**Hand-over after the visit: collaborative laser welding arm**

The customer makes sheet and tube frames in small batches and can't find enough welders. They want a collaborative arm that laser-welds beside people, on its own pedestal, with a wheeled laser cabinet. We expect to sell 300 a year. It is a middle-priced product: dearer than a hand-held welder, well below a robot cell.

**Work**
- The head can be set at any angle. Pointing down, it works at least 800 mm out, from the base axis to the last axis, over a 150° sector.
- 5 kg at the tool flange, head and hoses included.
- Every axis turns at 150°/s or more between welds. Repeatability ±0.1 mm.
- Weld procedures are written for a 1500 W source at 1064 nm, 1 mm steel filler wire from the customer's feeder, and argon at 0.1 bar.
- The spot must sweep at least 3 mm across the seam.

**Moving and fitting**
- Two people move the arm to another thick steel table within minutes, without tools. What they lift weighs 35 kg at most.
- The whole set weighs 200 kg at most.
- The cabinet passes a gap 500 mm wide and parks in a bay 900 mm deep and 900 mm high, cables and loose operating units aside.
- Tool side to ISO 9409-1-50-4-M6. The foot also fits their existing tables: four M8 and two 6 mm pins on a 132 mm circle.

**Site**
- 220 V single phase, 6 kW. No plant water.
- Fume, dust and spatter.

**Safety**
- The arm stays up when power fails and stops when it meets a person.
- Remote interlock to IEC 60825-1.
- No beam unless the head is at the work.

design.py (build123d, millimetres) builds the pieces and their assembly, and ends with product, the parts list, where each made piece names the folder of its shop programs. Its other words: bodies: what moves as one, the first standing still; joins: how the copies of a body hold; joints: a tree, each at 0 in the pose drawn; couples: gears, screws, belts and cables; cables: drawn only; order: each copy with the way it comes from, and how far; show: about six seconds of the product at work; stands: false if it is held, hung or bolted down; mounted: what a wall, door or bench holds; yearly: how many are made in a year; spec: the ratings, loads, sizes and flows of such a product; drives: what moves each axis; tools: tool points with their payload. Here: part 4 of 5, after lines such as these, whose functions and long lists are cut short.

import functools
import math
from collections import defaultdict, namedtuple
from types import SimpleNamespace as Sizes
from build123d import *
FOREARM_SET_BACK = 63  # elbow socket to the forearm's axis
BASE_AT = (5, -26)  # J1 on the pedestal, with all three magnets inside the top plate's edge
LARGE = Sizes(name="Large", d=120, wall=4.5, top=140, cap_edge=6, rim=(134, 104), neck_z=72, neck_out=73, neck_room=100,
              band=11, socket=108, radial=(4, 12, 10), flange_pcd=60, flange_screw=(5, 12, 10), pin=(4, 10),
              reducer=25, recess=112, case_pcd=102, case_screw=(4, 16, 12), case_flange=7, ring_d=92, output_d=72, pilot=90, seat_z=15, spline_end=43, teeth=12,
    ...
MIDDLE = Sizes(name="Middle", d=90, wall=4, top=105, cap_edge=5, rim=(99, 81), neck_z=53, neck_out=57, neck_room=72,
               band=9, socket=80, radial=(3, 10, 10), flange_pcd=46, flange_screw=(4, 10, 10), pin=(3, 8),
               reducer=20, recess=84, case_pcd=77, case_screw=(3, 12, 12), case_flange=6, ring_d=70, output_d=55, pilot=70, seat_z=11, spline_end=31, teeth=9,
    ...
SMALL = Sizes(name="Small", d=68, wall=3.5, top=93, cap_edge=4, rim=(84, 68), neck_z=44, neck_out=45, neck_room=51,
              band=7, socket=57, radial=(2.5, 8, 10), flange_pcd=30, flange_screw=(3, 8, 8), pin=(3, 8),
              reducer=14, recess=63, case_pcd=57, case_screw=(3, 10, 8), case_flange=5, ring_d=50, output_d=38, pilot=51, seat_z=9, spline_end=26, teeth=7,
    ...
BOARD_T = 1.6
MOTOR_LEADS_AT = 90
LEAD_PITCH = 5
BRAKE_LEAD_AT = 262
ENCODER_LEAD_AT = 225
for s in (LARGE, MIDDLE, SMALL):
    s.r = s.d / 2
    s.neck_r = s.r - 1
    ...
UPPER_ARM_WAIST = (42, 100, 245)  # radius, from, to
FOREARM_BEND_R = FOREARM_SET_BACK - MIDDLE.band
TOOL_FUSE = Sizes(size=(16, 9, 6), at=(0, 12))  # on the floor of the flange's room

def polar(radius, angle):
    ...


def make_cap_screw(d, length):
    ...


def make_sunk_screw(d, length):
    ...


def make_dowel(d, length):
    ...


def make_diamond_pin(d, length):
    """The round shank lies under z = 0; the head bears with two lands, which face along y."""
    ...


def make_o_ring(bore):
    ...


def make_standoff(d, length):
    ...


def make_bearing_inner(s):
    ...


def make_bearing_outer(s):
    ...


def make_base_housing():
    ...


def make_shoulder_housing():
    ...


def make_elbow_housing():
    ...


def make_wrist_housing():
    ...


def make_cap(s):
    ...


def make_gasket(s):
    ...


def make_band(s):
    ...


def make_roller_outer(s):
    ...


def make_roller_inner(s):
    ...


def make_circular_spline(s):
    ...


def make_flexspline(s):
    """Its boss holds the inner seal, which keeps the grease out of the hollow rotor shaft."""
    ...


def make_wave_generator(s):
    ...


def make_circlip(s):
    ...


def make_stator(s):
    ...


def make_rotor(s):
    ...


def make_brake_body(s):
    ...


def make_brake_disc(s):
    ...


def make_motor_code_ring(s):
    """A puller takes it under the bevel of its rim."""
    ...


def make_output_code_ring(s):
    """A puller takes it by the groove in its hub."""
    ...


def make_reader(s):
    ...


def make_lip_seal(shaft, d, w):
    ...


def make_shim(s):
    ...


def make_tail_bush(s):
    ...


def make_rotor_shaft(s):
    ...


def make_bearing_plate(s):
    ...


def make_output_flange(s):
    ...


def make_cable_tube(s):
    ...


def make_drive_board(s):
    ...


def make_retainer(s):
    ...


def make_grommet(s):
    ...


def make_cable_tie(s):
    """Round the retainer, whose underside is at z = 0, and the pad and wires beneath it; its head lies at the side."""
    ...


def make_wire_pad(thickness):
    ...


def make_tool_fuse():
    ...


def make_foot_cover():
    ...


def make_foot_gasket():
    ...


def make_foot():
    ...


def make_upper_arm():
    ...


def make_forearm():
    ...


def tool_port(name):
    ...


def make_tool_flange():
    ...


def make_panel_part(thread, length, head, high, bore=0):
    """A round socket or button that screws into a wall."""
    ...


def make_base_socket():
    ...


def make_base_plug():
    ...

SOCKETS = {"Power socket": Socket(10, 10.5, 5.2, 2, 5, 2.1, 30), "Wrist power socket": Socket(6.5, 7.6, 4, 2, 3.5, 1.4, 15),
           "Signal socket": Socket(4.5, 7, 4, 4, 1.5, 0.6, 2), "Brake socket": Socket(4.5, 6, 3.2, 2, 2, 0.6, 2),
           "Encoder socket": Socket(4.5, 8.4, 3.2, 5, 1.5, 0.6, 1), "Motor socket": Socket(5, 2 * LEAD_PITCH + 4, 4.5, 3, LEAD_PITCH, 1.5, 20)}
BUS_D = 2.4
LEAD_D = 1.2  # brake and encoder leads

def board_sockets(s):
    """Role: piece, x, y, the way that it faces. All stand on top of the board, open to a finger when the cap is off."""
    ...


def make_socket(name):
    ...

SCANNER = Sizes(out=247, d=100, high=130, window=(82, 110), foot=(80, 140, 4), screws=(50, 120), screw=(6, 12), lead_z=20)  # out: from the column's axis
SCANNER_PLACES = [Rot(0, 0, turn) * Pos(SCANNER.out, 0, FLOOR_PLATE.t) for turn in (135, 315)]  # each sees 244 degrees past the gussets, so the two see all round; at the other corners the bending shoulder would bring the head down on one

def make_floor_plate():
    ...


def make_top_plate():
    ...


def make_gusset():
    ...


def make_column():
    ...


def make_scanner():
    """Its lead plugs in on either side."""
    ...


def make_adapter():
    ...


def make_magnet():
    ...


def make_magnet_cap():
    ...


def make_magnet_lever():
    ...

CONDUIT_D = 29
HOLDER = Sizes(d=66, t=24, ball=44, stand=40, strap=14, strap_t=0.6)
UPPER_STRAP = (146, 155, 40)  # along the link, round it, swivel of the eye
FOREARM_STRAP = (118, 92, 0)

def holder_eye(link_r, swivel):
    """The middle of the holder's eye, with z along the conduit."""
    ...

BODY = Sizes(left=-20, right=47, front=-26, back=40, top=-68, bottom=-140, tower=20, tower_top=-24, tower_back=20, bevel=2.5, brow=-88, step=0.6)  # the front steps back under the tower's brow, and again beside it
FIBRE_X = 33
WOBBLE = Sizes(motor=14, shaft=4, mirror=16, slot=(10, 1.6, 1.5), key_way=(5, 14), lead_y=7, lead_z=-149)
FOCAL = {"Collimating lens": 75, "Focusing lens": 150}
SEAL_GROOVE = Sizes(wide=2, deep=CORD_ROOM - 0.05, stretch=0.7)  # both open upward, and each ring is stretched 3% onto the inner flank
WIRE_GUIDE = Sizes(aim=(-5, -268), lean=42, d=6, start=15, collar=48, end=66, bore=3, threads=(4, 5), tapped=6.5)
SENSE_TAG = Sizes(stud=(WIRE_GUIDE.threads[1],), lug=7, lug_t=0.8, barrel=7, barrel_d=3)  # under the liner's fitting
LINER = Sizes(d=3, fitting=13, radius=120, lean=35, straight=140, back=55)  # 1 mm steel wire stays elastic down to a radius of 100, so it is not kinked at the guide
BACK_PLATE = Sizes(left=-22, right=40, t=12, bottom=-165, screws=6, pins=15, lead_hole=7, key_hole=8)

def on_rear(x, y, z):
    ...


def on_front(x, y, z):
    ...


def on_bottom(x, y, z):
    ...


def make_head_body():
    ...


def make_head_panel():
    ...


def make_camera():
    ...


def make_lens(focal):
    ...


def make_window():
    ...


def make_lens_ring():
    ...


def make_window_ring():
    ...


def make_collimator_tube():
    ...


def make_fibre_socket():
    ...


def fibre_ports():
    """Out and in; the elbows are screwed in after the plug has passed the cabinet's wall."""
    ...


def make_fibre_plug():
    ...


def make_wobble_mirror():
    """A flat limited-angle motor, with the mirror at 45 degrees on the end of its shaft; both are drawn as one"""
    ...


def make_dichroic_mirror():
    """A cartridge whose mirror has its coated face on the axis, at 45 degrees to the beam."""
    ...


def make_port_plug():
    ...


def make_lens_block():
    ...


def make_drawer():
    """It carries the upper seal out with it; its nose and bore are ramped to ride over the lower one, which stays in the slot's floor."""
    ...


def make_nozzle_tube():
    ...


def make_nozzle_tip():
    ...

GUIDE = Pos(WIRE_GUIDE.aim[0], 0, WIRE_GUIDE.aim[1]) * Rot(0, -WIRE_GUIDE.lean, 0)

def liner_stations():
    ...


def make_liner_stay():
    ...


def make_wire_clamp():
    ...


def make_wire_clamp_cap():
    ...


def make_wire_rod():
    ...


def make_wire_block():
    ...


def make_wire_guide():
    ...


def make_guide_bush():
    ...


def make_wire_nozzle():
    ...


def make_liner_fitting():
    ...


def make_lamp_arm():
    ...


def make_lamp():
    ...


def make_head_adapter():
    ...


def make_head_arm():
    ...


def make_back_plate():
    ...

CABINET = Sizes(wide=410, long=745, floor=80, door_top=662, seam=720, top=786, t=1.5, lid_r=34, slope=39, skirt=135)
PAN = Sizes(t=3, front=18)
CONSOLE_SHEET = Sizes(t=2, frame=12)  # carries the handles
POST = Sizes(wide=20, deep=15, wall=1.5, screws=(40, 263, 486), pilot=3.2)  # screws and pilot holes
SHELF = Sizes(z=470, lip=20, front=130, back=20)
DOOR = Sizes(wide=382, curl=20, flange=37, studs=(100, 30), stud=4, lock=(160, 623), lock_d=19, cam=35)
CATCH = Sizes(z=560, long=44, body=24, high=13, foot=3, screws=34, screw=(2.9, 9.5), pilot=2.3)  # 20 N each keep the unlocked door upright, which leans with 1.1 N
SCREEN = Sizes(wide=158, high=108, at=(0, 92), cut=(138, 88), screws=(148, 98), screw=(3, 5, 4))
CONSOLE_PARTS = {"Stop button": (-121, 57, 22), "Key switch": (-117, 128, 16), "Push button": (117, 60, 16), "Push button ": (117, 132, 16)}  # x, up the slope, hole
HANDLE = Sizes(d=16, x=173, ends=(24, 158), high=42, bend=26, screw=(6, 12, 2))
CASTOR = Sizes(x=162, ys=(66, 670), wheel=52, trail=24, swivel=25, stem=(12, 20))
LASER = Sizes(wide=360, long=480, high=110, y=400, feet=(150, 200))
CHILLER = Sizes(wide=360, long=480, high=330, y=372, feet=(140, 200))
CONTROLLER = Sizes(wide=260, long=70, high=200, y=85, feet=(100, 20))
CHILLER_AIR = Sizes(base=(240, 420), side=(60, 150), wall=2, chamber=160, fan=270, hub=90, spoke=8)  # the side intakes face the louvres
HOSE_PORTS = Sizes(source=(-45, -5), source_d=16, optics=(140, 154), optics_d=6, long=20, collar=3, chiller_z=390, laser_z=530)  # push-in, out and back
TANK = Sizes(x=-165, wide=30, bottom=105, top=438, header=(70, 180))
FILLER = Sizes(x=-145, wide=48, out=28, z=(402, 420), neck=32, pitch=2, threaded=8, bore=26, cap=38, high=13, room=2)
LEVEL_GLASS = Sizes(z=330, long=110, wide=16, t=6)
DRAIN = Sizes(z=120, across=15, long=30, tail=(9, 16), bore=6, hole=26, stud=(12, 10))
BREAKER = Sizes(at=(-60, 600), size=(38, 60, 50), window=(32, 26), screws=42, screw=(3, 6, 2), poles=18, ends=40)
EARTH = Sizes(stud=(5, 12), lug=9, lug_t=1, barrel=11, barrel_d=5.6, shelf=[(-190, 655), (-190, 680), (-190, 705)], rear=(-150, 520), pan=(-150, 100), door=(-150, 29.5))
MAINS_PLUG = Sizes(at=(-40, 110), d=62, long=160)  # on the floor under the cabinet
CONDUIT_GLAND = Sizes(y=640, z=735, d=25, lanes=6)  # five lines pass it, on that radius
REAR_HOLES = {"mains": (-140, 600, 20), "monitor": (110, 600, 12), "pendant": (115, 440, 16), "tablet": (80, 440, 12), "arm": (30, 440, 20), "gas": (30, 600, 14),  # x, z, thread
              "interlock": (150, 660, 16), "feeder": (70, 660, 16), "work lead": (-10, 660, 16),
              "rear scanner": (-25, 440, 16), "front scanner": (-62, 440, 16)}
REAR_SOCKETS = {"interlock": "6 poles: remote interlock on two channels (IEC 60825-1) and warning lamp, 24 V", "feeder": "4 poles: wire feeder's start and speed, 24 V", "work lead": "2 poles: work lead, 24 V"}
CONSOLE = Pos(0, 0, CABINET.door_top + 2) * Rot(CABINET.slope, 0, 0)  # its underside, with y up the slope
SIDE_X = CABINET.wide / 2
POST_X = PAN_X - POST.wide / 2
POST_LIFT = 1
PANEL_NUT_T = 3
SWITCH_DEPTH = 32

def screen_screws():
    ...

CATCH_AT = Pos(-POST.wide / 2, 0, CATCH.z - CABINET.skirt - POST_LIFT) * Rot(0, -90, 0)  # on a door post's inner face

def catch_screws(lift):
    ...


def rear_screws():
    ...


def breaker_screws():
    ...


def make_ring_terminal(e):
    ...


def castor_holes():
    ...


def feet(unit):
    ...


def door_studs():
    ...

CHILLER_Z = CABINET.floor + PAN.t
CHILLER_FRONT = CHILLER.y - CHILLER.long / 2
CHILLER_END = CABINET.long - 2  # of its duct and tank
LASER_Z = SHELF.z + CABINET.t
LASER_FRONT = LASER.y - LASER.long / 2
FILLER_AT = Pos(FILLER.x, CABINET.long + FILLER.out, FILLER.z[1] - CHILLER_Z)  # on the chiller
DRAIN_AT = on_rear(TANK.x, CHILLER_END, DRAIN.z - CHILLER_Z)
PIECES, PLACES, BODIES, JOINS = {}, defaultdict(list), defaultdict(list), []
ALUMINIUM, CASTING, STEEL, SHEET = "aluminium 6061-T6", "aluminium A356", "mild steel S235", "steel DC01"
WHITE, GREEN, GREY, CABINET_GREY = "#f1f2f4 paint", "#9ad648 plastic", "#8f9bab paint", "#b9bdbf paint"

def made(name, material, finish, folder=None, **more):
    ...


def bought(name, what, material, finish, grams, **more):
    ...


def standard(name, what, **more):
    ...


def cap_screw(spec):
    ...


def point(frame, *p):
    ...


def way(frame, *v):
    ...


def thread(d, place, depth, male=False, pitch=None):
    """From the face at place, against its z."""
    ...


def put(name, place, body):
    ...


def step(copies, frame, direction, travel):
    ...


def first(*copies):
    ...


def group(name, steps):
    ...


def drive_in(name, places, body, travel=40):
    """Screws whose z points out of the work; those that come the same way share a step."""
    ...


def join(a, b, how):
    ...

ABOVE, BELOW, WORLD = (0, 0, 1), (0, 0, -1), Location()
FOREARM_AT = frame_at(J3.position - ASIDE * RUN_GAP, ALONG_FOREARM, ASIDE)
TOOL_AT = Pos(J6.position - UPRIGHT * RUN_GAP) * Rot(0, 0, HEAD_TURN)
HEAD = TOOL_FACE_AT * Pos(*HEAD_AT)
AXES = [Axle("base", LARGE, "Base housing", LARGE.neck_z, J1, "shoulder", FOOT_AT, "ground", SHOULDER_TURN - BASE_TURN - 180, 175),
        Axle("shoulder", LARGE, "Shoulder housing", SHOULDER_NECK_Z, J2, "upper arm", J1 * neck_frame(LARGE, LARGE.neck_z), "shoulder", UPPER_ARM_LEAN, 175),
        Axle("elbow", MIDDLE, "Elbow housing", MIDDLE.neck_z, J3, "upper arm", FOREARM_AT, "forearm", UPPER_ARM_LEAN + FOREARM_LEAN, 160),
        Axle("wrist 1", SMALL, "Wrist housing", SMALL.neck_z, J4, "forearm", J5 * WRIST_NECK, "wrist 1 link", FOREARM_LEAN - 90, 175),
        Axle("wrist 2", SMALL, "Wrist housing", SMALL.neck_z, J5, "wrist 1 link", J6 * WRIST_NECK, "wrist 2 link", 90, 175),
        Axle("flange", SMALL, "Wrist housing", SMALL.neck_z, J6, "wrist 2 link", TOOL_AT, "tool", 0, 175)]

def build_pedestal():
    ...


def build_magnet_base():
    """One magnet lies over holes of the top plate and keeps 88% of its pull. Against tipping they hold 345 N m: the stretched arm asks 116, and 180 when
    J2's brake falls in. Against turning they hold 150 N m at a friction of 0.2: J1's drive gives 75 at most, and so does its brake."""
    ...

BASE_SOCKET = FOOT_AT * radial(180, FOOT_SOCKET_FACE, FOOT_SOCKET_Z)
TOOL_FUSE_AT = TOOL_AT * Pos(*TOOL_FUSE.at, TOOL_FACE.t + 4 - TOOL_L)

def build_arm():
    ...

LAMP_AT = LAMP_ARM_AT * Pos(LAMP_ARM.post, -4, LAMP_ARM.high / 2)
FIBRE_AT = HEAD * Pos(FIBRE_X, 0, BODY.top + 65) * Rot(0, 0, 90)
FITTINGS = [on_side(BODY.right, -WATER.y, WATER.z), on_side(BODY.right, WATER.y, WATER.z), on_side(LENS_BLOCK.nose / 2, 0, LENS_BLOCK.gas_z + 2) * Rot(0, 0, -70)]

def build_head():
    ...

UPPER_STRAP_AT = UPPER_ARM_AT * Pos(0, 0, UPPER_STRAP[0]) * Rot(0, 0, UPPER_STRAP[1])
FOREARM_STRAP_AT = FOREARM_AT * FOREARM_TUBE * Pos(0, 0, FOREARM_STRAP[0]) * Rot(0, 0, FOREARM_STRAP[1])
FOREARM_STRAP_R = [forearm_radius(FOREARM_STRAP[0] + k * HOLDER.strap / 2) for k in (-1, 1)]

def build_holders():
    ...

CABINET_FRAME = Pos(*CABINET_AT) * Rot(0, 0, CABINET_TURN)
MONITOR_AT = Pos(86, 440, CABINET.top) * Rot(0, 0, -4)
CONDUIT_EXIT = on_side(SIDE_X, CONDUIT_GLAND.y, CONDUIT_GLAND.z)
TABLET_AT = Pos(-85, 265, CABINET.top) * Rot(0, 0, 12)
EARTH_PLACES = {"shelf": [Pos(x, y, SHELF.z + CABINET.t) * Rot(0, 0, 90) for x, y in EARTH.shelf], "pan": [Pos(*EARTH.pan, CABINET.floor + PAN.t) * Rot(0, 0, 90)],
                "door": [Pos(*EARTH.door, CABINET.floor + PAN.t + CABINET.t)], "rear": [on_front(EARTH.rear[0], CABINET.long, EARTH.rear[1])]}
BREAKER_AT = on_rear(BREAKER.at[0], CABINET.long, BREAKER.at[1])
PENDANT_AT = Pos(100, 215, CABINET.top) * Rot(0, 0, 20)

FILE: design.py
def build_cabinet():
    c, at = CABINET, CABINET_FRAME
    on = lambda name, place=WORLD: put(name, at * place, "ground")
    sheet = lambda name, place=WORLD: on(made(name, SHEET, CABINET_GREY), place)
    face = CONSOLE * Pos(0, 0, CONSOLE_SHEET.t)

    def by_the_rear(copies, frame, lift):
        """In through the open rear, then along the z of frame."""
        return {"put": copies, "path": [way(at * frame, 0, 0, lift), way(at, 0, c.long + 100, 0)]}

    def screws(spec, places, lift=20):
        return by_the_rear([on(cap_screw(spec), p) for p in places], places[0], lift)

    def panel_part(name, what, material, finish, grams, d, place, pitch=1, wall=c.t):
        """A switch, lock or gland, and the nut that draws it to its panel."""
        part = on(bought(name, what, material, finish, grams, threads=[thread(d, WORLD, 8, True, pitch)]), place)
        nut = bought(f"Panel nut M{d}x{pitch}", f"lock nut M{d} x {pitch} for panel parts", "brass", "nickel", round(d / 5, 1), threads=[thread(d, Pos(0, 0, PANEL_NUT_T), PANEL_NUT_T, pitch=pitch)])
        return part, on(nut, place * on_bottom(0, 0, -wall))

    def earth(where, panel, wall=c.t):
        """Studs on patches that are masked from the powder, each with one ring terminal."""
        places, (d, long) = EARTH_PLACES[where], EARTH.stud
        studs = [on(standard("Earth stud", f"STUD M{d}x{long}"), p * Pos(0, 0, -wall)) for p in places]
        rings = [on(bought("Ring terminal", f"toothed ring terminal M{d} for 4 mm2", "copper", "tin", 2), p) for p in places]
        nuts = [on(standard("Earth nut", f"ISO4032 M{d}"), p * Pos(0, 0, EARTH.lug_t)) for p in places]
        for stud in studs:
            join(stud, panel, "press")  # self-clinching
        fit = lambda copies: ({"put": copies, "path": [way(at, 0, 0, 25), way(at, 80, 0, 0), way(at, 0, c.long + 100, 0)]} if where in ("pan", "shelf") else
                              step(copies, at * places[0], ABOVE, 20))
        return [step(studs, at * places[0], BELOW, 20), fit(rings), fit(nuts)]

    pan, right, left, shelf = sheet("Floor pan", Pos(0, 0, c.floor)), sheet("Right side"), sheet("Left side"), sheet("Shelf")
    rear, lid, console, door = sheet("Rear panel", on_front(0, c.long + c.t, 0)), sheet("Lid"), sheet("Console", CONSOLE), sheet("Door")
    rails, console_frame = [sheet("Right rail"), sheet("Left rail")], sheet("Console frame", face)
    door_posts = [Pos(side * POST_X, c.t + POST.deep / 2, c.skirt + POST_LIFT) * Rot(0, 0, 90 - 90 * side) for side in (1, -1)]
    posts = [[on(made("Door post", STEEL, CABINET_GREY), place), on(made("Rear post", STEEL, CABINET_GREY), Pos(side * POST_X, c.long - POST.deep / 2, c.skirt + POST_LIFT))] for side, place in zip((1, -1), door_posts)]
    for one, other in [(right, pan), (left, pan), (shelf, right), (shelf, left), *[(p, right) for p in posts[0]], *[(p, left) for p in posts[1]], *zip(rails, (right, left)), *[(lid, rail) for rail in rails],
                       (console, lid), (console, right), (console, left), (console_frame, console)]:
        join(one, other, "weld")  # TIG stitch welds
    studs = [on(standard("Door stud", "STUD M4x8"), Pos(x, y, c.floor)) for x, y in door_studs()]
    for stud in studs:
        join(stud, pan, "press")  # self-clinching
    catches = [on(bought("Door catch", "magnet catch 20 N: a ferrite magnet between steel poles in a nylon case", "ferrite magnet", "#ecebe4 plastic", 14), place * CATCH_AT) for place in door_posts]
    catch_screw = standard("Catch screw", f"TAPPING {CATCH.screw[0]}x{CATCH.screw[1]}")
    catch_steps = [{"put": [on(catch_screw, place * p) for p in catch_screws(CATCH.foot)], "path": [way(at * place, -25, 0, 0), way(at, 0, -60, 0)]} for place in door_posts]
    for catch in catches:
        join(door, catch, "magnet")
    stem, stem_l = CASTOR.stem
    castor = bought("Castor", f"swivel castor 52 x 26 with brake, stem M{stem} x {stem_l}, 60 kg", "steel", "#161616 paint", 260, threads=[thread(stem, Pos(0, 0, c.floor + stem_l), stem_l, True, 1.75)])
    castors = [on(castor, Pos(x, y, 0)) for x, y in castor_holes()]
    castor_nuts = [on(standard("Castor nut", f"ISO7040 M{stem}"), Pos(x, y, c.floor + PAN.t)) for x, y in castor_holes()]
    tapped = lambda unit: [thread(6, on_bottom(x, y, 0), 14) for x, y in feet(unit)]
    cooler = ("built-in dual-circuit water chiller for a 1500 W laser, 220 V 1.8 kW, 15 L/min at 4 bar, with a flow switch in each circuit, "
              "filtered intakes in base and sides, ducted fan, and tank with filler, level glass and drain at the rear")
    floor, neck = Pos(0, 0, CHILLER_Z), Pos(0, 0, FILLER.high - CHILLER_AIR.wall)
    cap_thread = lambda place, male: thread(FILLER.neck, place * neck, FILLER.threaded, male, FILLER.pitch)
    cock_thread = lambda place, male: thread(DRAIN.stud[0], place, DRAIN.stud[1], male, 1.5)
    chiller = [on(bought("Chiller", cooler, "steel", "#30343a paint", 34000, threads=[*tapped(CHILLER), cap_thread(FILLER_AT, True), cock_thread(DRAIN_AT, False)]), floor),
               on(bought("Level glass", cooler, "acrylic", "clear", 12), on_rear(TANK.x, CHILLER_END, LEVEL_GLASS.z)),
               on(bought("Filler cap", cooler, "PP", "#161616 plastic", 5, threads=[cap_thread(WORLD, False)]), floor * FILLER_AT),
               on(bought("Drain cock", cooler, "brass", "nickel", 45, threads=[cock_thread(WORLD, True)]), floor * DRAIN_AT)]
    join(chiller[1], chiller[0], "glue")
    laser = on(bought("Laser source", "fibre laser source 1500 W, 1064 nm, at least 40% efficient, 220 V, with weld controller, gas valve, safety relay and fused outlets", "steel", "#30343a paint", 32000, threads=tapped(LASER)), Pos(0, 0, LASER_Z))
    controller = on(bought("Arm controller", "robot controller 220 V with fused 48 V 30 A supply, enable output, safe inputs for two scanners, safely limited speed, a precharge stage on supply and enable output, process inputs and outputs, braking resistor, contactor and fan", "steel", "#30343a paint", 4500, threads=tapped(CONTROLLER)), Pos(0, 0, c.floor + PAN.t))
    breaker = on(bought("Breaker", "main switch and circuit breaker, 2 poles, 250 V 32 A, with 30 mA residual current trip, panel mount", "PA6", "#161616 plastic", 160,
                        threads=[thread(BREAKER.screw[0], Pos(x, y), BREAKER.screw[1]) for x, y in breaker_screws()]), BREAKER_AT)
    plug = on(bought("Mains plug", "mains plug IEC 60309, 2 poles and earth, 230 V 32 A", "PA6", "#1f3f8f plastic", 260), on_rear(*MAINS_PLUG.at, MAINS_PLUG.d / 2))
    handles = [on(made("Handle", STEEL, "#e2e4e6 paint"), face * Pos(side * HANDLE.x, 0, 0)) for side in (-1, 1)]
    looks = {"Stop button": ("mushroom emergency stop, 22 mm barrel, 31 mm head, 2 NC, 24 V", "#d8403c plastic"), "Key switch": ("key switch 16 mm, 24 V", "#1a1a1a plastic"), "Push button": ("push button 16 mm, 24 V", "#a9cdb4 plastic")}
    switches, switch_nuts = zip(*[panel_part(name.strip(), looks[name.strip()][0], "PA6", looks[name.strip()][1], d, d, face * Pos(x, y, 0), wall=CONSOLE_SHEET.t) for name, (x, y, d) in CONSOLE_PARTS.items()])
    screen = on(bought("Touch screen", "touch panel 24 V", "aluminium", "#7c8088 paint", 400, threads=[thread(SCREEN.screw[0], on_bottom(x, y, 0), SCREEN.screw[1]) for x, y in screen_screws()]), face * Pos(*SCREEN.at))
    lock_places = [on_front(side * DOOR.lock[0], 0, DOOR.lock[1]) * Rot(0, 0, 90 - 90 * side) for side in (-1, 1)]
    lock = "quarter-turn lock 19 mm with a ramped cam whose grip is set on its spindle"
    locks, lock_nuts = zip(*[panel_part("Door lock", lock, "zinc", "chrome", 35, DOOR.lock_d, place) for place in lock_places])
    cams = [on(bought("Lock cam", lock, "steel", "zinc steel", 14), place) for place in lock_places]
    loose = [on(bought("Monitor", "camera monitor 8 inch, 12 V, on its stand", "ABS", "#3f5c52 plastic", 700), MONITOR_AT),
             on(bought("Teach tablet", "teach pendant 24 V with stop button", "ABS", GREEN, 900), TABLET_AT),
             on(bought("Handwheel pendant", "handwheel pendant 24 V with two selectors and stop button", "ABS", "#1b1b1d plastic", 350), PENDANT_AT)]
    gland, gland_nut = panel_part("Conduit gland", "divisible conduit gland M25 x 1.5 for NW23, hinged", "PA6", "#161616 plastic", 8, CONDUIT_GLAND.d, CONDUIT_EXIT * Rot(0, 0, 30), 1.5)
    glands, gland_nuts = zip(*[panel_part("Gas inlet", f"push-in bulkhead union M{d} x 1 for 6 mm hose", "brass", "nickel", 22, d, on_rear(x, c.long + c.t, z)) if role == "gas" else
                               panel_part(f"{role.capitalize()} socket", f"keyed panel socket M{d}, {REAR_SOCKETS[role]}", "brass", "nickel", 12, d, on_rear(x, c.long + c.t, z)) if role in REAR_SOCKETS else
                               panel_part(f"Cable gland M{d}", f"strain relief gland M{d} x 1.5", "PA6", "#161616 plastic", round(d / 3), d, on_rear(x, c.long + c.t, z), 1.5) for role, (x, z, d) in REAR_HOLES.items()])
    for unit in loose:
        join(unit, lid, "rests")
    hook = {"at": point(at, 0, DOOR.curl + c.t, c.floor + PAN.t), "axis": way(at, 1, 0, 0), "angle": 4}
    (pan_stud, *pan_earth), (shelf_studs, *shelf_earth) = earth("pan", pan, PAN.t), earth("shelf", shelf)
    return [group("shelf", [first(shelf), shelf_studs]), group("cabinet frame", [
        first(pan), step(studs, at, BELOW, 20), pan_stud, step(right, at, (1, 0, 0), 30), step(left, at, (-1, 0, 0), 30), step("@shelf", at, (0, 1, 0), c.long),
        step([p[0] for p in posts], at, (0, -1, 0), 30), step([p[1] for p in posts], at, (0, 1, 0), 30), step(rails, at, ABOVE, 30), step(lid, at, ABOVE, 30),
        step(console, at * CONSOLE, ABOVE, 30), step(console_frame, at * CONSOLE, ABOVE, 30)]),
        group("door", [first(door), step(locks, at, (0, -1, 0), 30), step(lock_nuts, at, (0, 1, 0), 30), *earth("door", door)]),
        group("rear panel", [first(rear), step(glands, at, (0, 1, 0), 20), step(gland_nuts, at, (0, -1, 0), 20), *earth("rear", rear), step(breaker, at, (0, -1, 0), 30),
                             *drive_in(cap_screw(BREAKER.screw), [at * BREAKER_AT * Pos(x, y, c.t) for x, y in breaker_screws()], "ground", 20)]),
        group("cabinet", [
            first("@cabinet frame"), *pan_earth, *shelf_earth, step(castors, at, BELOW, 30), by_the_rear(castor_nuts, WORLD, 30),
            step(handles, at * CONSOLE, ABOVE, 30), screws(HANDLE.screw, [CONSOLE * on_bottom(side * HANDLE.x, y, 0) for side in (-1, 1) for y in HANDLE.ends]),
            step([*switches, screen], at * CONSOLE, ABOVE, 50), by_the_rear(list(switch_nuts), CONSOLE, -45),
            screws(SCREEN.screw, [CONSOLE * Pos(*SCREEN.at) * on_bottom(x, y, 0) for x, y in screen_screws()], 45),
            step(catches, at, (0, -1, 0), 40), *catch_steps, step(gland, at, (1, 0, 0), 20), by_the_rear([gland_nut], CONDUIT_EXIT, -40),
            by_the_rear([controller], WORLD, 25), *drive_in(cap_screw((6, 12)), [at * on_bottom(x, y, c.floor) for x, y in feet(CONTROLLER)], "ground", 20),
            {"put": ["@door"], "turn": hook, "path": [way(at, 0, 0, 10), way(at, 0, -80, 0)]}, {"put": cams, "path": [way(at, 0, 20, 0), way(at, 0, 0, 60), way(at, 0, c.long + 100, 0)]},
            step(laser, at, (0, 1, 0), c.long), screws((6, 12), [on_bottom(x, y, SHELF.z) for x, y in feet(LASER)]),
            by_the_rear(chiller, WORLD, 21), *drive_in(cap_screw((6, 12)), [at * on_bottom(x, y, c.floor) for x, y in feet(CHILLER)], "ground", 20),
            step("@rear panel", at, (0, 1, 0), 30), *drive_in(standard("Tapping screw", "TAPPING 4.2x9.5"), [at * on_rear(x, c.long + c.t, z) for x, z in rear_screws()], "ground", 20),
            step(loose, at, ABOVE, 30)]),
        step("@cabinet", at, (0, -1, 0), 100), step(plug, at, (-1, 0, 0), 300)]


ORDER = [*build_pedestal(), *build_magnet_base(), *build_arm(), *build_head(), *build_holders(), *build_cabinet()]

# ---------------------------------------------------------------- cables
# 220 V AC, 27 A: plug, mains cable 3 x 4 mm2, breaker, laser source. Its fused outlets feed the chiller and the arm controller, with
# 24 V the touch screen, key switch and buttons, with 12 V the monitor, camera and lamp, and with 15 V the wobble mirror.
# Earth: the mains cable's core goes to a stud of its own on the welded frame; further studs bond laser source, rear panel and door.
# 48 V DC, 30 A, from the arm controller through the base plug: a red and a black wire and a four-core bus cable (CAN pair, teach line
# and enable line) run from drive board to drive board through the hollow shafts; a resistor in the last plug ends the CAN pair.
# All six joints at rated torque and full speed take 26 A; the controller keeps the sum within 30, so peak torque comes at less than full speed.
# Up to J3 the sockets are of 30 A and the PTFE wires of 4 and 2.5 mm2. J3's board feeds the wrists (11 A with the tool) through a 15 A fuse,
# sockets of 15 A and wires of 1.5 mm2. Past J6 a 2 A fuse feeds the tool socket, and the teach line reads the teach button.
# Each drive board: three phase leads to its motor (large 16 A peak, but 7.7 A in J1, middle 10 A, small 3.5 A); 3.3 V, 0.05 A and data to its encoder board.
# Enable line, 48 V, fused 1 A, from the safety relay ahead of the contactor: it alone feeds the gate drivers and the brakes, so no turning motor
# can keep them alive. The brakes are lifted one after another (chopped to 24 V, 0.4 A at most) and held at 40% of that: 1.6, 1.1 and 0.8 W.
# Behind the contactor and behind the relay, the controller's precharge stages raise the 48 V and the enable line in 20 ms, so that the cable
# cannot ring with the boards' ceramic capacitors. They do not delay a stop.
# The stop buttons of console, tablet and pendant and the interlock socket (cell door or light curtain) open, on two channels that the safety link
# joins, the laser's enable, the enable line and the controller's 48 V contactor, so the motors lose power and the brakes fall in.
# Process link, 24 V and 0 to 10 V, controller to laser source: beam, gas, wire and wobble on and off, power, and ready and fault back.
# The laser source feeds the interlock socket's warning lamp output (24 V, 0.5 A) and the feeder socket's start and speed.
# Area scanners, 24 V from the arm controller, with two safe outputs each back to it. The axes pass the slow speed only while both report
# nobody near; an unplugged lead counts as somebody. Still missing: a coded safety switch between top plate and magnet adapter,
# which keeps the axes slow while the arm is off the pedestal, even with the scanners plugged in.
# Contact circuit, 24 V, 10 mA, free of earth: laser source, sense lead, wire guide, filler wire, work, work lead and back. The beam comes only while
# it is closed. The guide's bush, the liner and the feeder's insulated rolls and spool keep the wire off the machine's metal. The circuit must read open
# before each approach, so a bridged bush stops the program.
# Cooling water runs in two parallel circuits from the chiller, 4 bar, each with a flow switch that drops the laser's enable:
# source, 12 L/min through 0.6 m of 16 x 12 hose, which takes 0.1 bar with its ports and leaves the rest to the source; 2.25 kW warm it by 2.7 K;
# optics, 2.5 L/min through 7.5 m of 6 x 4 hose, the fibre plug and then the head body; 0.1 kW warm it by 0.6 K.
# The conduit is slit and its gland opens, as the fibre stays on its source. It carries the fibre, water out and back, gas and the head's leads;
# they are drawn as one bundle up to the head
# The filler wire's liner joins the conduit from a feeder, which is a unit of its own and is left out
CABLES = []
LANES = {"plus": ("#c0281e plastic", 90), "minus": ("#151515 plastic", 210), "bus": ("#d9c22a plastic", 330)}  # colour, place in a hollow shaft
BLACK_LEAD = "#151515 plastic"
ARM_CABLE_D = 11  # from the controller to the base plug: 2 x 4 mm2 and the bus cable in one screened sheath


def via(body, frame, place, direction):
    return [body, point(frame, *place), way(frame, *Vector(direction).normalized())]


def backward(points):
    return [[body, place, [-c for c in direction]] for body, place, direction in reversed(points)]


def cable(d, finish, points):
    CABLES.append({"d": d, "finish": finish, "through": points})


def hanging(body, frame, places, start=None, end=None):
    """A free run through places, which leaves and arrives as given."""
    spots = [Vector(p) for p in places]
    ways = [(b - a).normalized() + (c - b).normalized() for a, b, c in zip(spots, spots[1:], spots[2:])]
    return [via(body, frame, p, w) for p, w in zip(places, [start or spots[1] - spots[0], *ways, end or spots[-1] - spots[-2]])]


def terminal(s, lane, side):
    """Where a wire enters its plug."""
    name, x, y, _ = board_sockets(s)[f"{side} {'bus' if lane == 'bus' else 'power'}"]
    return x, y + {"plus": 1, "minus": -1, "bus": 0}[lane] * (s.power_d + 0.1) / 2, s.board_z + BOARD_T + SOCKETS[name].high - wire_d(s, lane) / 2 - 0.2


def wire_d(s, lane):
    return BUS_D if lane == "bus" else s.power_d


def up_the_shaft(a, lane):
    """From the output flange through the board's grommet, under the retainer's tie and into the socket behind it."""
    s, d = a.s, wire_d(a.s, lane)
    x, y, z = terminal(s, lane, "shaft")
    u, v = polar(0.6 * s.power_d + 0.1, LANES[lane][1])
    tied = s.retainer_z - s.pad - d / 2 - 0.1
    return [via(a.output_body, a.at, (u, v, -s.band), ABOVE), via(a.body, a.at, (u, v, tied - 3 * d - 0.5), ABOVE),
            via(a.body, a.at, (s.tie_x, y, tied), (-1, 0, 0)), via(a.body, a.at, (x, y, z), (-1, 0, 0))]


def down_the_neck(a, lane):
    """From the socket at the board's notch, down beside the stator's sleeve, towards the neck."""
    s = a.s
    x, y, z = terminal(s, lane, "neck")
    wall, sleeve = s.chamber / 2 - s.power_d / 2 - 0.8, s.pilot / 2 + s.wall + s.power_d / 2 + 0.3
    return [via(a.body, a.at, (x, y, z), (1, 0, 0)), via(a.body, a.at, (wall, y, z - wall + x), BELOW), via(a.body, a.at, (sleeve, y, s.brake_z + 1), BELOW)]


def into_the_link(a, lane):
    """Out of the neck's socket, along the link's axis."""
    _, y, _ = terminal(a.s, lane, "neck")
    return [*down_the_neck(a, lane), via(a.body, a.at, (a.s.neck_out + 6, y, a.neck_z), (1, 0, 0))]


def lay_arm_cables():
    base, shoulder, elbow, wrist1, wrist2, flange = AXES
    for k, (lane, (colour, turn)) in enumerate(LANES.items()):
        size = lambda s: wire_d(s, lane)
        cable(size(LARGE), colour, [via("ground", BASE_SOCKET, (0, 4 * (k - 1), -12), BELOW), *up_the_shaft(base, lane)])
        cable(size(LARGE), colour, [*down_the_neck(base, lane), *up_the_shaft(shoulder, lane)])
        cable(size(MIDDLE), colour, [*into_the_link(shoulder, lane), *backward(into_the_link(elbow, lane))])
        cable(size(SMALL), colour, [*backward(up_the_shaft(elbow, lane)), via("forearm", FOREARM_AT, (FOREARM_BEND_R, 4 * (k - 1), -FOREARM_SET_BACK), (1, 0, 0)), *backward(into_the_link(wrist1, lane))])
        for one, other in ((wrist1, wrist2), (wrist2, flange)):
            cable(size(SMALL), colour, [*backward(up_the_shaft(one, lane)), *backward(down_the_neck(other, lane))])
        cable(size(SMALL), colour, [*backward(up_the_shaft(flange, lane)), via("tool", TOOL_FUSE_AT, (4 * (1 - k), -2, TOOL_FUSE.size[2]), (0, 0.6, -1))])
    for name, side, colours in (("Teach button", 1, (LANES["bus"][0], BLACK_LEAD)), ("Tool socket", -1, (LANES["plus"][0], BLACK_LEAD))):
        for u, colour in zip((-1, 1), colours):
            cable(LEAD_D, colour, [via("tool", TOOL_FUSE_AT, (5 * side + u, -TOOL_FUSE.size[1] / 2, 4), (0, -1, 0)), via("tool", TOOL_AT * tool_port(name), (0, u, -7), ABOVE)])
    for a in AXES:
        s, top = a.s, a.s.board_z + BOARD_T + SOCKETS["Brake socket"].high / 2
        at, edge, bend, level = a.at * Rot(0, 0, MOTOR_LEADS_AT), s.board_flat + s.lead / 2 + 0.5, 3 * s.lead + 0.2, s.board_z + BOARD_T + SOCKETS["Motor socket"].high - s.lead / 2 - 0.2
        for k, colour in zip((-1, 0, 1), ("#c0281e plastic", "#d9c22a plastic", "#2456b0 plastic")):
            close, spread = k * (s.lead + 0.05), k * LEAD_PITCH
            stations = [((s.lead_r, close, s.winding_end), ABOVE), ((s.lead_r, close, s.brake_z), ABOVE), ((edge, spread, level - bend), ABOVE),
                        ((edge - bend, spread, level), (-1, 0, 0)), ((s.motor_y + SOCKETS["Motor socket"].deep / 2, spread, level), (-1, 0, 0))]
            cable(s.lead, colour, [via(a.body, at, p, w) for p, w in stations])
        for angle, z in ((BRAKE_LEAD_AT, s.brake_z + s.brake[1] / 2), (ENCODER_LEAD_AT, s.reader_z + BOARD_T / 2)):
            at, r, bend = a.at * Rot(0, 0, angle), s.board / 2 - 1.2, min(5.3, (top - z) / 2)
            stations = [((s.brake[0] / 2, 0, z), (1, 0, 0)), ((r - bend, 0, z), (1, 0, 0)), ((r, 0, z + bend), ABOVE), ((r, 0, top - bend), ABOVE), ((r - 5.3, 0, top), (-1, 0, 0))]
            cable(LEAD_D, BLACK_LEAD, [via(a.body, at, p, w) for k, (p, w) in enumerate(stations) if k != 3 or top - z > 2 * bend + 0.1])


CONDUIT_END = (44, 6, 80)  # over the head


def lay_conduit():
    upper, fore = UPPER_STRAP_AT * holder_eye(UPPER_ARM_WAIST[0], UPPER_STRAP[2]), FOREARM_STRAP_AT * holder_eye(FOREARM_STRAP_R[0], FOREARM_STRAP[2])
    through = lambda body, eye: [via(body, eye, (0, 0, z), ABOVE) for z in (-HOLDER.t / 2 - 5, HOLDER.t / 2 + 5)]
    free = lambda body, *stations: [via(body, Pos(*BASE_AT), p, w) for p, w in stations]
    # The loop behind the shoulder holds the slack for J1 and J2
    loop = [*free("ground", ((-305, 375, 585), (-0.3, 0.45, -0.85)), ((-255, 395, 410), (0.7, -0.6, -0.4))), *free("shoulder", ((-205, 160, 475), (-0.15, -0.85, 0.5)))]
    cable(CONDUIT_D, "#1c1c20 plastic", [
        via("ground", CABINET_FRAME * CONDUIT_EXIT, (0, 0, 10), ABOVE), *loop,
        *through("upper arm", upper), *free("upper arm", ((-79, 270, 690), (1, 0.25, 0)), ((44, 280, 828), (0.05, -0.15, 1))),
        *through("forearm", fore), *free("forearm", ((-109, -22, 1088), (-1, -0.25, 0))),
        *free("tool", ((-266, -130, 1072), (-0.45, -0.75, 0.5)), ((-204, -297, 1218), (0.75, -0.66, 0))), via("tool", HEAD, (*CONDUIT_END[:2], CONDUIT_END[2] + 25), BELOW), via("tool", HEAD, CONDUIT_END, BELOW)])
    (x, y, z), lead_z = CONDUIT_END, WOBBLE.lead_z
    cable(7, "#d9a521 plastic", [via("tool", HEAD, (x - 7, y - 4, z + 25), BELOW), via("tool", FIBRE_AT, (0, 0, 80), BELOW)])
    plug_out, plug_in = [FIBRE_AT * port for port in fibre_ports()]
    into = lambda fitting, *straight: [via("tool", fitting, (-15.5 - run, 0, 11), (1, 0, 0)) for run in (*straight, 0)]
    for hose in ([via("tool", HEAD, (x, y + 10, z + 25), BELOW), *into(plug_in)], [*backward(into(plug_out)), *into(HEAD * FITTINGS[1], 20)],
                 [via("tool", HEAD, (x + 8, y - 7, z), BELOW), *into(HEAD * FITTINGS[0], 55)]):
        cable(6, "#e6e4d6 plastic", hose)
    cable(6, "#2a62b8 plastic", [*hanging("tool", HEAD, [(x + 10, y + 3, z), (60, 40, -20), (62, 40, -120)], BELOW, BELOW), via("tool", HEAD, (44, 34, -153), (-1, -0.3, -0.35)), via("tool", HEAD * FITTINGS[2], (-15.5, 0, 11), (1, 0, 0))])
    cable(3, BLACK_LEAD, [*hanging("tool", HEAD, [(x + 8, y + 8, z), (56, 58, -30), (38, 68, -130)], BELOW, BELOW),
                          *[via("tool", HEAD, (FIBRE_X, back, lead_z), (0, -1, 0)) for back in (BODY.back + BACK_PLATE.t, WOBBLE.lead_y + BODY.bottom - lead_z)],
                          via("tool", HEAD, (FIBRE_X, WOBBLE.lead_y, BODY.bottom), ABOVE)])
    cable(LINER.d, "#b8b8b0 plastic", [via("tool", HEAD * frame, (0, 0, 0), heading) for frame, heading in liner_stations()])
    cable(LEAD_D, "#b8b8b0 plastic", [via("tool", HEAD * GUIDE, (SENSE_TAG.lug, 0, WIRE_GUIDE.end + SENSE_TAG.barrel), ABOVE),
                                      *[via("tool", HEAD * frame, ((LINER.d + LEAD_D) / 2, 0, 0), heading) for frame, heading in liner_stations()[1:]]])
    cable(4, "#e6e4d6 plastic", hanging("tool", HEAD, [(x - 10, y + 4, z), (4, 4, BODY.tower_top + 61)], (-1, 0, -1), BELOW))
    for u in (-0.9, 0.9):
        cable(1.6, BLACK_LEAD, [*hanging("tool", HEAD, [(x + 11 + u, y - 2, z), (74 + u, 32, -40), (75 + u, 32, -112)], BELOW, BELOW),
                                via("tool", LAMP_AT, (2 + u, 12, -29), (-0.15, -1, 0)), *[via("tool", LAMP_AT, (u, 0, height), ABOVE) for height in (-15, -7)]])

def lay_cabinet_cables():
    c, at = CABINET, CABINET_FRAME
    rear, laser_top, laser_back, laser_front = c.long + c.t, LASER_Z + LASER.high, LASER.y + LASER.long / 2, LASER_FRONT
    run = lambda places, start=None, end=None: hanging("ground", at, places, start, end)
    controller_top, forward, rearward = c.floor + PAN.t + CONTROLLER.high, (0, -1, 0), (0, 1, 0)
    stations = lambda *pairs: [via("ground", at, place, heading) for place, heading in pairs]
    gland = lambda role, *ys: stations(*[((REAR_HOLES[role][0], rear + y, REAR_HOLES[role][1]), forward) for y in ys])
    to_laser = lambda role: stations(((REAR_HOLES[role][0], laser_back, laser_top - 30), forward))
    lug = lambda where, k=0: [via("ground", at * EARTH_PLACES[where][k], (EARTH.lug, 0, EARTH.barrel), ABOVE)]

    def to_controller(role):
        x, z, _ = REAR_HOLES[role]
        return [*gland(role, 14), *stations(((x, CONTROLLER.y + 50, z), forward), ((x, CONTROLLER.y, z - 50), BELOW), ((x, CONTROLLER.y, controller_top), BELOW))]

    over_the_edge = lambda y: [via("ground", at, (SIDE_X - c.lid_r, y, c.top + 5), (1, 0.2, 0)), via("ground", at, (SIDE_X + 5, y + 12, c.top - c.lid_r), (0, 0.2, -1))]
    cable(13, BLACK_LEAD, [*run([(*MAINS_PLUG.at, MAINS_PLUG.d / 2), (-62, 5, 55), (-140, -28, 108), (-210, -18, 190), (-222, 60, 300), (-224, 700, 520), (-234, 800, 560), (-190, 862, 590)], forward),
                           *gland("mains", 60, 14, -20)])
    (x, z, _), inside, (bx, bz), terminals = REAR_HOLES["mains"], rear - 20, BREAKER.at, c.long - BREAKER.size[2]
    for side, colour in ((-1, "#6b3f22 plastic"), (1, "#2456b0 plastic")):
        pole = bx + side * BREAKER.poles / 2
        cable(4, colour, stations(((x + 3, inside, z - 2.5 * side), forward), (((x + pole) / 2, terminals - 38 - 8 * side, bz + 15), (1, 0, 0.15)), ((pole, terminals, bz + BREAKER.ends / 2), rearward)))
        cable(4, colour, stations(((pole, terminals, bz - BREAKER.ends / 2), forward), ((pole, laser_back, laser_top - 20), forward)))
    for core in ([*stations(((x - 3, inside, z), forward), ((x - 25, inside - 35, z - 30), (-0.5, 0, -1))), *backward(lug("shelf", 1))],
                 [*lug("shelf"), *stations(((x - 25, laser_back, laser_top - 40), forward))],
                 [*lug("shelf", 2), *stations(((x - 30, inside - 25, EARTH.rear[1] + 12), (1, 0, 0))), *backward(lug("rear"))],
                 [*lug("pan"), *stations(((EARTH.pan[0], 70, 150), forward)), *backward(lug("door"))]):
        cable(4, "#8fb52a plastic", core)
    cable(6, "#2a62b8 plastic", [*gland("gas", -8), *to_laser("gas")])
    for role in REAR_SOCKETS:
        cable(5, "#7d7d82 plastic", [*gland(role, -8), *to_laser(role)])
    for x, d in ((-110, 8), (-90, 5), (-75, 6)):  # the controller's supply, the safety link and the process link
        cable(d, BLACK_LEAD, stations(((x, laser_front, SHELF.z + 60), forward), ((x, CONTROLLER.y, SHELF.z - 15), BELOW), ((x, CONTROLLER.y, controller_top), BELOW)))
    cable(8, "#3c3c44 plastic", [via("ground", at * PENDANT_AT, (68, 0, 12), (1, 0, 0)), *run([(196, 285, 796), (218, 337, 737), (218, 386, 649), (218, 433, 537), (218, 517, 475), (218, 657, 412), (216, 780, 415), (170, 830, 432)]), *to_controller("pendant")])
    cable(4, BLACK_LEAD, [via("ground", at * MONITOR_AT, (7, 0, 20), (1, 0, 0)), *over_the_edge(470), *run([(210, 515, 635), (210, 498, 477), (210, 560, 412), (210, 650, 412), (212, 770, 490), (160, 825, 570)]), *gland("monitor", 14, -10), *to_laser("monitor")])
    cable(4, BLACK_LEAD, [via("ground", at * TABLET_AT, (60, 85, 17), (0, 1, 0)), via("ground", at, (40, 520, c.top + 4), (1, 0.3, 0)), *over_the_edge(525), *run([(210, 580, 506), (210, 563, 384), (210, 646, 326), (212, 770, 340), (135, 830, 415)]), *to_controller("tablet")])
    cable(ARM_CABLE_D, BLACK_LEAD, [via("ground", BASE_SOCKET, (0, 0, 102), ABOVE), via("ground", WORLD, (-290, 190, 330), (-0.5, 0.6, -0.6)),
                                    *run([(250, 515, 140), (230, 590, 75), (230, 665, 180), (230, 668, 365), (230, 686, 630), (224, 756, 690), (120, 850, 620), (45, 840, 490)], (-0.2, 0, -1)), *to_controller("arm")])
    scanner_lead = lambda place, side: via("ground", place, (0, side * SCANNER.d / 2, SCANNER.lead_z), (0, side, 0))
    off_the_plate = lambda *pairs: [via("ground", WORLD, place, heading) for place, heading in pairs]
    cable(6, BLACK_LEAD, [scanner_lead(SCANNER_PLACES[0], -1), *off_the_plate(((-106, 290, 18), (0, 1, -0.2)), ((-150, 380, 4), (-0.75, 0.66, 0))),
                          *stations(((80, 850, 4), (-1, 0, 0)), ((-25, 830, 110), ABOVE), ((-25, 830, 370), ABOVE)), *to_controller("rear scanner")])
    cable(6, BLACK_LEAD, [scanner_lead(SCANNER_PLACES[1], 1), *off_the_plate(((290, -60, 18), (0.5, 0.8, -0.2)), ((315, 80, 4), rearward), ((240, 380, 4), (-0.8, 0.6, 0)), ((0, 450, 4), (-1, 0.1, 0))),
                          *stations(((330, 830, 4), (-1, 0.3, 0)), ((90, 890, 4), (-1, 0, 0)), ((-62, 870, 130), ABOVE), ((-62, 850, 370), ABOVE)), *to_controller("front scanner")])
    face = CONSOLE * Pos(0, 0, CONSOLE_SHEET.t)
    for x, y, depth in [*[(x, y, SWITCH_DEPTH) for x, y, _ in CONSOLE_PARTS.values()], (*SCREEN.at, 28)]:
        cable(4, "#7d7d82 plastic", [via("ground", at * face, (x, y, -depth), BELOW), via("ground", at, (x, laser_front + 10 + y / 3, laser_top), BELOW)])
    p = HOSE_PORTS
    mouth, bend = CHILLER_FRONT - p.long, (p.laser_z - p.chiller_z) / 2
    cable(8, BLACK_LEAD, run([(60, CHILLER_FRONT, p.chiller_z), (60, 75, p.chiller_z + bend), (60, laser_front, p.laser_z)], forward, rearward))  # the chiller's supply and its flow switches
    for x, colour in zip(p.source, ("#2a62b8 plastic", "#c0281e plastic")):
        cable(p.source_d, colour, stations(((x, CHILLER_FRONT, p.chiller_z), forward), ((x, mouth, p.chiller_z), forward), ((x, mouth - bend, p.chiller_z + bend), ABOVE),
                                           ((x, mouth, p.laser_z), rearward), ((x, laser_front, p.laser_z), rearward)))
    into_conduit = lambda lane: [via("ground", at * CONDUIT_EXIT, (*polar(CONDUIT_GLAND.lanes, lane), z), ABOVE) for z in (-10, 10)]
    for x, side in zip(p.optics, (1, -1)):
        over, y = laser_top + 30, CONDUIT_GLAND.y + 4 * side
        cable(p.optics_d, "#e6e4d6 plastic", [*stations(((x, CHILLER_FRONT, p.chiller_z), forward), ((x, mouth, p.chiller_z), forward), ((x, mouth - 40, p.chiller_z + 40), ABOVE), ((x, mouth - 40, over - 40), ABOVE),
                                                        ((x, mouth, over), rearward), ((x, y - 50, over), rearward), ((x, y, over + 60), ABOVE)), *into_conduit(36 * side)])
    for x, y, d, colour, lane in ((20, 620, 7, "#d9a521 plastic", 180), (70, 605, 6, "#2a62b8 plastic", -108), (70, 632, 6, BLACK_LEAD, 108)):  # fibre, gas, and the head's leads with the sense lead
        cable(d, colour, [via("ground", at, (x, y, laser_top), ABOVE), *into_conduit(lane)])


lay_arm_cables()
lay_conduit()
lay_cabinet_cables()


def copies(name, piece):
    return [place * piece for place in PLACES[name]]


if __name__ == "__main__":
    assembly = Compound(children=[
        *copies("Floor plate", make_floor_plate()),  # Floor plate
        *copies("Column", make_column()),  # Column
        *copies("Top plate", make_top_plate()),  # Top plate
        *copies("Gusset", make_gusset()),  # Gusset
        *copies("Area scanner", make_scanner()),  # Area scanner
        *copies("Magnet adapter", make_adapter()),  # Magnet adapter
        *copies("Magnet", make_magnet()),  # Magnet
        *copies("Magnet cap", make_magnet_cap()),  # Magnet cap
        *copies("Magnet lever", make_magnet_lever()),  # Magnet lever
        *copies("Screw M5x16", make_cap_screw(5, 16)),  # Screw M5x16
        *copies("Dowel 6x16", make_dowel(6, 16)),  # Dowel 6x16
        *copies("Foot", make_foot()),  # Foot
        *copies("Foot gasket", make_foot_gasket()),  # Foot gasket
        *copies("Foot cover", make_foot_cover()),  # Foot cover
        *copies("Base socket", make_base_socket()),  # Base socket
        *copies("Base plug", make_base_plug()),  # Base plug
        *copies("Screw M8x25", make_cap_screw(8, 25)),  # Screw M8x25
        *copies("Base housing", make_base_housing()),  # Base housing
        *copies("Large bearing shim", make_shim(LARGE)),  # Large bearing shim
        *copies("Large stator", make_stator(LARGE)),  # Large stator
        *copies("Large rotor shaft", make_rotor_shaft(LARGE)),  # Large rotor shaft
        *copies("Large rotor", make_rotor(LARGE)),  # Large rotor
        *copies("Large tail bush", make_tail_bush(LARGE)),  # Large tail bush
        *copies("Large bearing inner ring", make_bearing_inner(LARGE)),  # Large bearing inner ring
        *copies("Large bearing outer ring", make_bearing_outer(LARGE)),  # Large bearing outer ring
        *copies("Large bearing plate", make_bearing_plate(LARGE)),  # Large bearing plate
        *copies("O-ring 86x1.5", make_o_ring(86)),  # O-ring 86x1.5
        *copies("Large shaft seal", make_lip_seal(LARGE.shaft, *LARGE.seal)),  # Large shaft seal
        *copies("Large inner seal", make_lip_seal(LARGE.journal, *LARGE.inner_seal)),  # Large inner seal
        *copies("Large circlip", make_circlip(LARGE)),  # Large circlip
        *copies("Large output bearing outer ring", make_roller_outer(LARGE)),  # Large output bearing outer ring
        *copies("Large output bearing inner ring", make_roller_inner(LARGE)),  # Large output bearing inner ring
        *copies("Large circular spline", make_circular_spline(LARGE)),  # Large circular spline
        *copies("Large flexspline", make_flexspline(LARGE)),  # Large flexspline
        *copies("Large wave generator", make_wave_generator(LARGE)),  # Large wave generator
        *copies("Large output flange", make_output_flange(LARGE)),  # Large output flange
        *copies("Large hollow shaft", make_cable_tube(LARGE)),  # Large hollow shaft
        *copies("Diamond pin 4x10", make_diamond_pin(*LARGE.pin)),  # Diamond pin 4x10
        *copies("Diamond pin 3x8", make_diamond_pin(*MIDDLE.pin)),  # Diamond pin 3x8
        *copies("Dowel 4x10", make_dowel(4, 10)),  # Dowel 4x10
        *copies("Dowel 3x8", make_dowel(3, 8)),  # Dowel 3x8
        *copies("Base brake", make_brake_body(LARGE)),  # Base brake
        *copies("Base brake disc", make_brake_disc(LARGE)),  # Base brake disc
        *copies("Large brake", make_brake_body(LARGE)),  # Large brake
        *copies("Large brake disc", make_brake_disc(LARGE)),  # Large brake disc
        *copies("Large motor code ring", make_motor_code_ring(LARGE)),  # Large motor code ring
        *copies("Large output code ring", make_output_code_ring(LARGE)),  # Large output code ring
        *copies("Large encoder board", make_reader(LARGE)),  # Large encoder board
        *copies("Large drive board", make_drive_board(LARGE)),  # Large drive board
        *copies("Power socket", make_socket("Power socket")),  # Power socket
        *copies("Signal socket", make_socket("Signal socket")),  # Signal socket
        *copies("Encoder socket", make_socket("Encoder socket")),  # Encoder socket
        *copies("Brake socket", make_socket("Brake socket")),  # Brake socket
        *copies("Motor socket", make_socket("Motor socket")),  # Motor socket
        *copies("Large cable retainer", make_retainer(LARGE)),  # Large cable retainer
        *copies("Large grommet", make_grommet(LARGE)),  # Large grommet
        *copies("Large cable tie", make_cable_tie(LARGE)),  # Large cable tie
        *copies("Wire pad 2 mm", make_wire_pad(LARGE.pad)),  # Wire pad 2 mm
        *copies("Large cap gasket", make_gasket(LARGE)),  # Large cap gasket
        *copies("Large cap", make_cap(LARGE)),  # Large cap
        *copies("Cap screw M3x14", make_sunk_screw(3, 14)),  # Cap screw M3x14
        *copies("Screw M4x16", make_cap_screw(4, 16)),  # Screw M4x16
        *copies("Screw M5x12", make_cap_screw(5, 12)),  # Screw M5x12
        *copies("Screw M3x30", make_cap_screw(3, 30)),  # Screw M3x30
        *copies("Standoff M3x28", make_standoff(3, 28)),  # Standoff M3x28
        *copies("Standoff M3x10", make_standoff(3, 10)),  # Standoff M3x10
        *copies("Shoulder housing", make_shoulder_housing()),  # Shoulder housing
        *copies("Elbow housing", make_elbow_housing()),  # Elbow housing
        *copies("Middle bearing shim", make_shim(MIDDLE)),  # Middle bearing shim
        *copies("Middle stator", make_stator(MIDDLE)),  # Middle stator
        *copies("Middle rotor shaft", make_rotor_shaft(MIDDLE)),  # Middle rotor shaft
        *copies("Middle rotor", make_rotor(MIDDLE)),  # Middle rotor
        *copies("Middle tail bush", make_tail_bush(MIDDLE)),  # Middle tail bush
        *copies("Middle bearing inner ring", make_bearing_inner(MIDDLE)),  # Middle bearing inner ring
        *copies("Middle bearing outer ring", make_bearing_outer(MIDDLE)),  # Middle bearing outer ring
        *copies("Middle bearing plate", make_bearing_plate(MIDDLE)),  # Middle bearing plate
        *copies("O-ring 66x1.5", make_o_ring(66)),  # O-ring 66x1.5
        *copies("Middle shaft seal", make_lip_seal(MIDDLE.shaft, *MIDDLE.seal)),  # Middle shaft seal
        *copies("Middle inner seal", make_lip_seal(MIDDLE.journal, *MIDDLE.inner_seal)),  # Middle inner seal
        *copies("Middle circlip", make_circlip(MIDDLE)),  # Middle circlip
        *copies("Middle output bearing outer ring", make_roller_outer(MIDDLE)),  # Middle output bearing outer ring
        *copies("Middle output bearing inner ring", make_roller_inner(MIDDLE)),  # Middle output bearing inner ring
        *copies("Middle circular spline", make_circular_spline(MIDDLE)),  # Middle circular spline
        *copies("Middle flexspline", make_flexspline(MIDDLE)),  # Middle flexspline
        *copies("Middle wave generator", make_wave_generator(MIDDLE)),  # Middle wave generator
        *copies("Middle output flange", make_output_flange(MIDDLE)),  # Middle output flange
        *copies("Middle hollow shaft", make_cable_tube(MIDDLE)),  # Middle hollow shaft
        *copies("Middle brake", make_brake_body(MIDDLE)),  # Middle brake
        *copies("Middle brake disc", make_brake_disc(MIDDLE)),  # Middle brake disc
        *copies("Middle motor code ring", make_motor_code_ring(MIDDLE)),  # Middle motor code ring
        *copies("Middle output code ring", make_output_code_ring(MIDDLE)),  # Middle output code ring
        *copies("Middle encoder board", make_reader(MIDDLE)),  # Middle encoder board
        *copies("Middle drive board", make_drive_board(MIDDLE)),  # Middle drive board
        *copies("Middle cable retainer", make_retainer(MIDDLE)),  # Middle cable retainer
        *copies("Middle grommet", make_grommet(MIDDLE)),  # Middle grommet
        *copies("Middle cable tie", make_cable_tie(MIDDLE)),  # Middle cable tie
        *copies("Middle cap gasket", make_gasket(MIDDLE)),  # Middle cap gasket
        *copies("Middle cap", make_cap(MIDDLE)),  # Middle cap
        *copies("Cap screw M3x8", make_sunk_screw(3, 8)),  # Cap screw M3x8
        *copies("Screw M3x12", make_cap_screw(3, 12)),  # Screw M3x12
        *copies("Screw M4x10", make_cap_screw(4, 10)),  # Screw M4x10
        *copies("Screw M3x22", make_cap_screw(3, 22)),  # Screw M3x22
        *copies("Standoff M3x22", make_standoff(3, 22)),  # Standoff M3x22
        *copies("Standoff M3x8", make_standoff(3, 8)),  # Standoff M3x8
        *copies("Wrist housing", make_wrist_housing()),  # Wrist housing
        *copies("Small bearing shim", make_shim(SMALL)),  # Small bearing shim
        *copies("Small stator", make_stator(SMALL)),  # Small stator
        *copies("Small rotor shaft", make_rotor_shaft(SMALL)),  # Small rotor shaft
        *copies("Small rotor", make_rotor(SMALL)),  # Small rotor
        *copies("Small tail bush", make_tail_bush(SMALL)),  # Small tail bush
        *copies("Small bearing inner ring", make_bearing_inner(SMALL)),  # Small bearing inner ring
        *copies("Small bearing outer ring", make_bearing_outer(SMALL)),  # Small bearing outer ring
        *copies("Small bearing plate", make_bearing_plate(SMALL)),  # Small bearing plate
        *copies("O-ring 47x1.5", make_o_ring(47)),  # O-ring 47x1.5
        *copies("Small shaft seal", make_lip_seal(SMALL.shaft, *SMALL.seal)),  # Small shaft seal
        *copies("Small inner seal", make_lip_seal(SMALL.journal, *SMALL.inner_seal)),  # Small inner seal
        *copies("Small circlip", make_circlip(SMALL)),  # Small circlip
        *copies("Small output bearing outer ring", make_roller_outer(SMALL)),  # Small output bearing outer ring
        *copies("Small output bearing inner ring", make_roller_inner(SMALL)),  # Small output bearing inner ring
        *copies("Small circular spline", make_circular_spline(SMALL)),  # Small circular spline
        *copies("Small flexspline", make_flexspline(SMALL)),  # Small flexspline
        *copies("Small wave generator", make_wave_generator(SMALL)),  # Small wave generator
        *copies("Small output flange", make_output_flange(SMALL)),  # Small output flange
        *copies("Small hollow shaft", make_cable_tube(SMALL)),  # Small hollow shaft
        *copies("Small brake", make_brake_body(SMALL)),  # Small brake
        *copies("Small brake disc", make_brake_disc(SMALL)),  # Small brake disc
        *copies("Small motor code ring", make_motor_code_ring(SMALL)),  # Small motor code ring
        *copies("Small output code ring", make_output_code_ring(SMALL)),  # Small output code ring
        *copies("Small encoder board", make_reader(SMALL)),  # Small encoder board
        *copies("Small drive board", make_drive_board(SMALL)),  # Small drive board
        *copies("Wrist power socket", make_socket("Wrist power socket")),  # Wrist power socket
        *copies("Small cable retainer", make_retainer(SMALL)),  # Small cable retainer
        *copies("Small grommet", make_grommet(SMALL)),  # Small grommet
        *copies("Small cable tie", make_cable_tie(SMALL)),  # Small cable tie
        *copies("Wire pad 3 mm", make_wire_pad(SMALL.pad)),  # Wire pad 3 mm
        *copies("Small cap gasket", make_gasket(SMALL)),  # Small cap gasket
        *copies("Small cap", make_cap(SMALL)),  # Small cap
        *copies("Cap screw M2.5x8", make_sunk_screw(2.5, 8)),  # Cap screw M2.5x8
        *copies("Screw M3x10", make_cap_screw(3, 10)),  # Screw M3x10
        *copies("Screw M3x8", make_cap_screw(3, 8)),  # Screw M3x8
        *copies("Screw M2.5x20", make_cap_screw(2.5, 20)),  # Screw M2.5x20
        *copies("Standoff M2.5x20", make_standoff(2.5, 20)),  # Standoff M2.5x20
        *copies("Standoff M2.5x8", make_standoff(2.5, 8)),  # Standoff M2.5x8
        *copies("Upper arm", make_upper_arm()),  # Upper arm
        *copies("Forearm", make_forearm()),  # Forearm
        *copies("Tool flange", make_tool_flange()),  # Tool flange
        *copies("Teach button", make_panel_part(10, 7, 12, 3.5, 7)),  # Teach button
        *copies("Tool socket", make_panel_part(8, 7, 10, 6, 6)),  # Tool socket
        *copies("Tool fuse", make_tool_fuse()),  # Tool fuse
        *copies("Countersunk screw M4x12", make_sunk_screw(4, 12)),  # Countersunk screw M4x12
        *copies("Large band", make_band(LARGE)),  # Large band
        *copies("Countersunk screw M3x10", make_sunk_screw(3, 10)),  # Countersunk screw M3x10
        *copies("Middle band", make_band(MIDDLE)),  # Middle band
        *copies("Countersunk screw M2.5x8", make_sunk_screw(2.5, 8)),  # Countersunk screw M2.5x8
        *copies("White band", make_band(SMALL)),  # White band
        *copies("Small band", make_band(SMALL)),  # Small band
        *copies("Head body", make_head_body()),  # Head body
        *copies("Head panel", make_head_panel()),  # Head panel
        *copies("Camera", make_camera()),  # Camera
        *copies("Collimating lens", make_lens(FOCAL["Collimating lens"])),  # Collimating lens
        *copies("Focusing lens", make_lens(FOCAL["Focusing lens"])),  # Focusing lens
        *copies("O-ring 17x1.5", make_o_ring(17)),  # O-ring 17x1.5
        *copies("Lens ring", make_lens_ring()),  # Lens ring
        *copies("Collimator tube", make_collimator_tube()),  # Collimator tube
        *copies("Fibre socket", make_fibre_socket()),  # Fibre socket
        *copies("Fibre plug", make_fibre_plug()),  # Fibre plug
        *copies("Dichroic mirror", make_dichroic_mirror()),  # Dichroic mirror
        *copies("Wobble mirror", make_wobble_mirror()),  # Wobble mirror
        *copies("Port plug", make_port_plug()),  # Port plug
        *copies("Lens block", make_lens_block()),  # Lens block
        *copies("Window drawer", make_drawer()),  # Window drawer
        *copies("Window", make_window()),  # Window
        *copies("Window ring", make_window_ring()),  # Window ring
        *copies("O-ring 23x1.5", make_o_ring(23 + SEAL_GROOVE.stretch)),  # O-ring 23x1.5
        *copies("O-ring 20x1.5", make_o_ring(20 + SEAL_GROOVE.stretch)),  # O-ring 20x1.5
        *copies("Countersunk screw M2.5x6", make_sunk_screw(2.5, 6)),  # Countersunk screw M2.5x6
        *copies("Nozzle tube", make_nozzle_tube()),  # Nozzle tube
        *copies("Nozzle tip", make_nozzle_tip()),  # Nozzle tip
        *copies("Wire clamp", make_wire_clamp()),  # Wire clamp
        *copies("Wire clamp cap", make_wire_clamp_cap()),  # Wire clamp cap
        *copies("Screw M3x20", make_cap_screw(3, 20)),  # Screw M3x20
        *copies("Wire rod", make_wire_rod()),  # Wire rod
        *copies("Wire block", make_wire_block()),  # Wire block
        *copies("Wire guide", make_wire_guide()),  # Wire guide
        *copies("Wire nozzle", make_wire_nozzle()),  # Wire nozzle
        *copies("Liner fitting", make_liner_fitting()),  # Liner fitting
        *copies("Insulating bush", make_guide_bush()),  # Insulating bush
        *copies("Sense terminal", make_ring_terminal(SENSE_TAG)),  # Sense terminal
        *copies("Liner stay", make_liner_stay()),  # Liner stay
        *copies("Screw M3x14", make_cap_screw(3, 14)),  # Screw M3x14
        *copies("Lamp arm", make_lamp_arm()),  # Lamp arm
        *copies("Gooseneck lamp", make_lamp()),  # Gooseneck lamp
        *copies("Head adapter", make_head_adapter()),  # Head adapter
        *copies("Dowel 6x12", make_dowel(6, 12)),  # Dowel 6x12
        *copies("Head arm", make_head_arm()),  # Head arm
        *copies("Back plate", make_back_plate()),  # Back plate
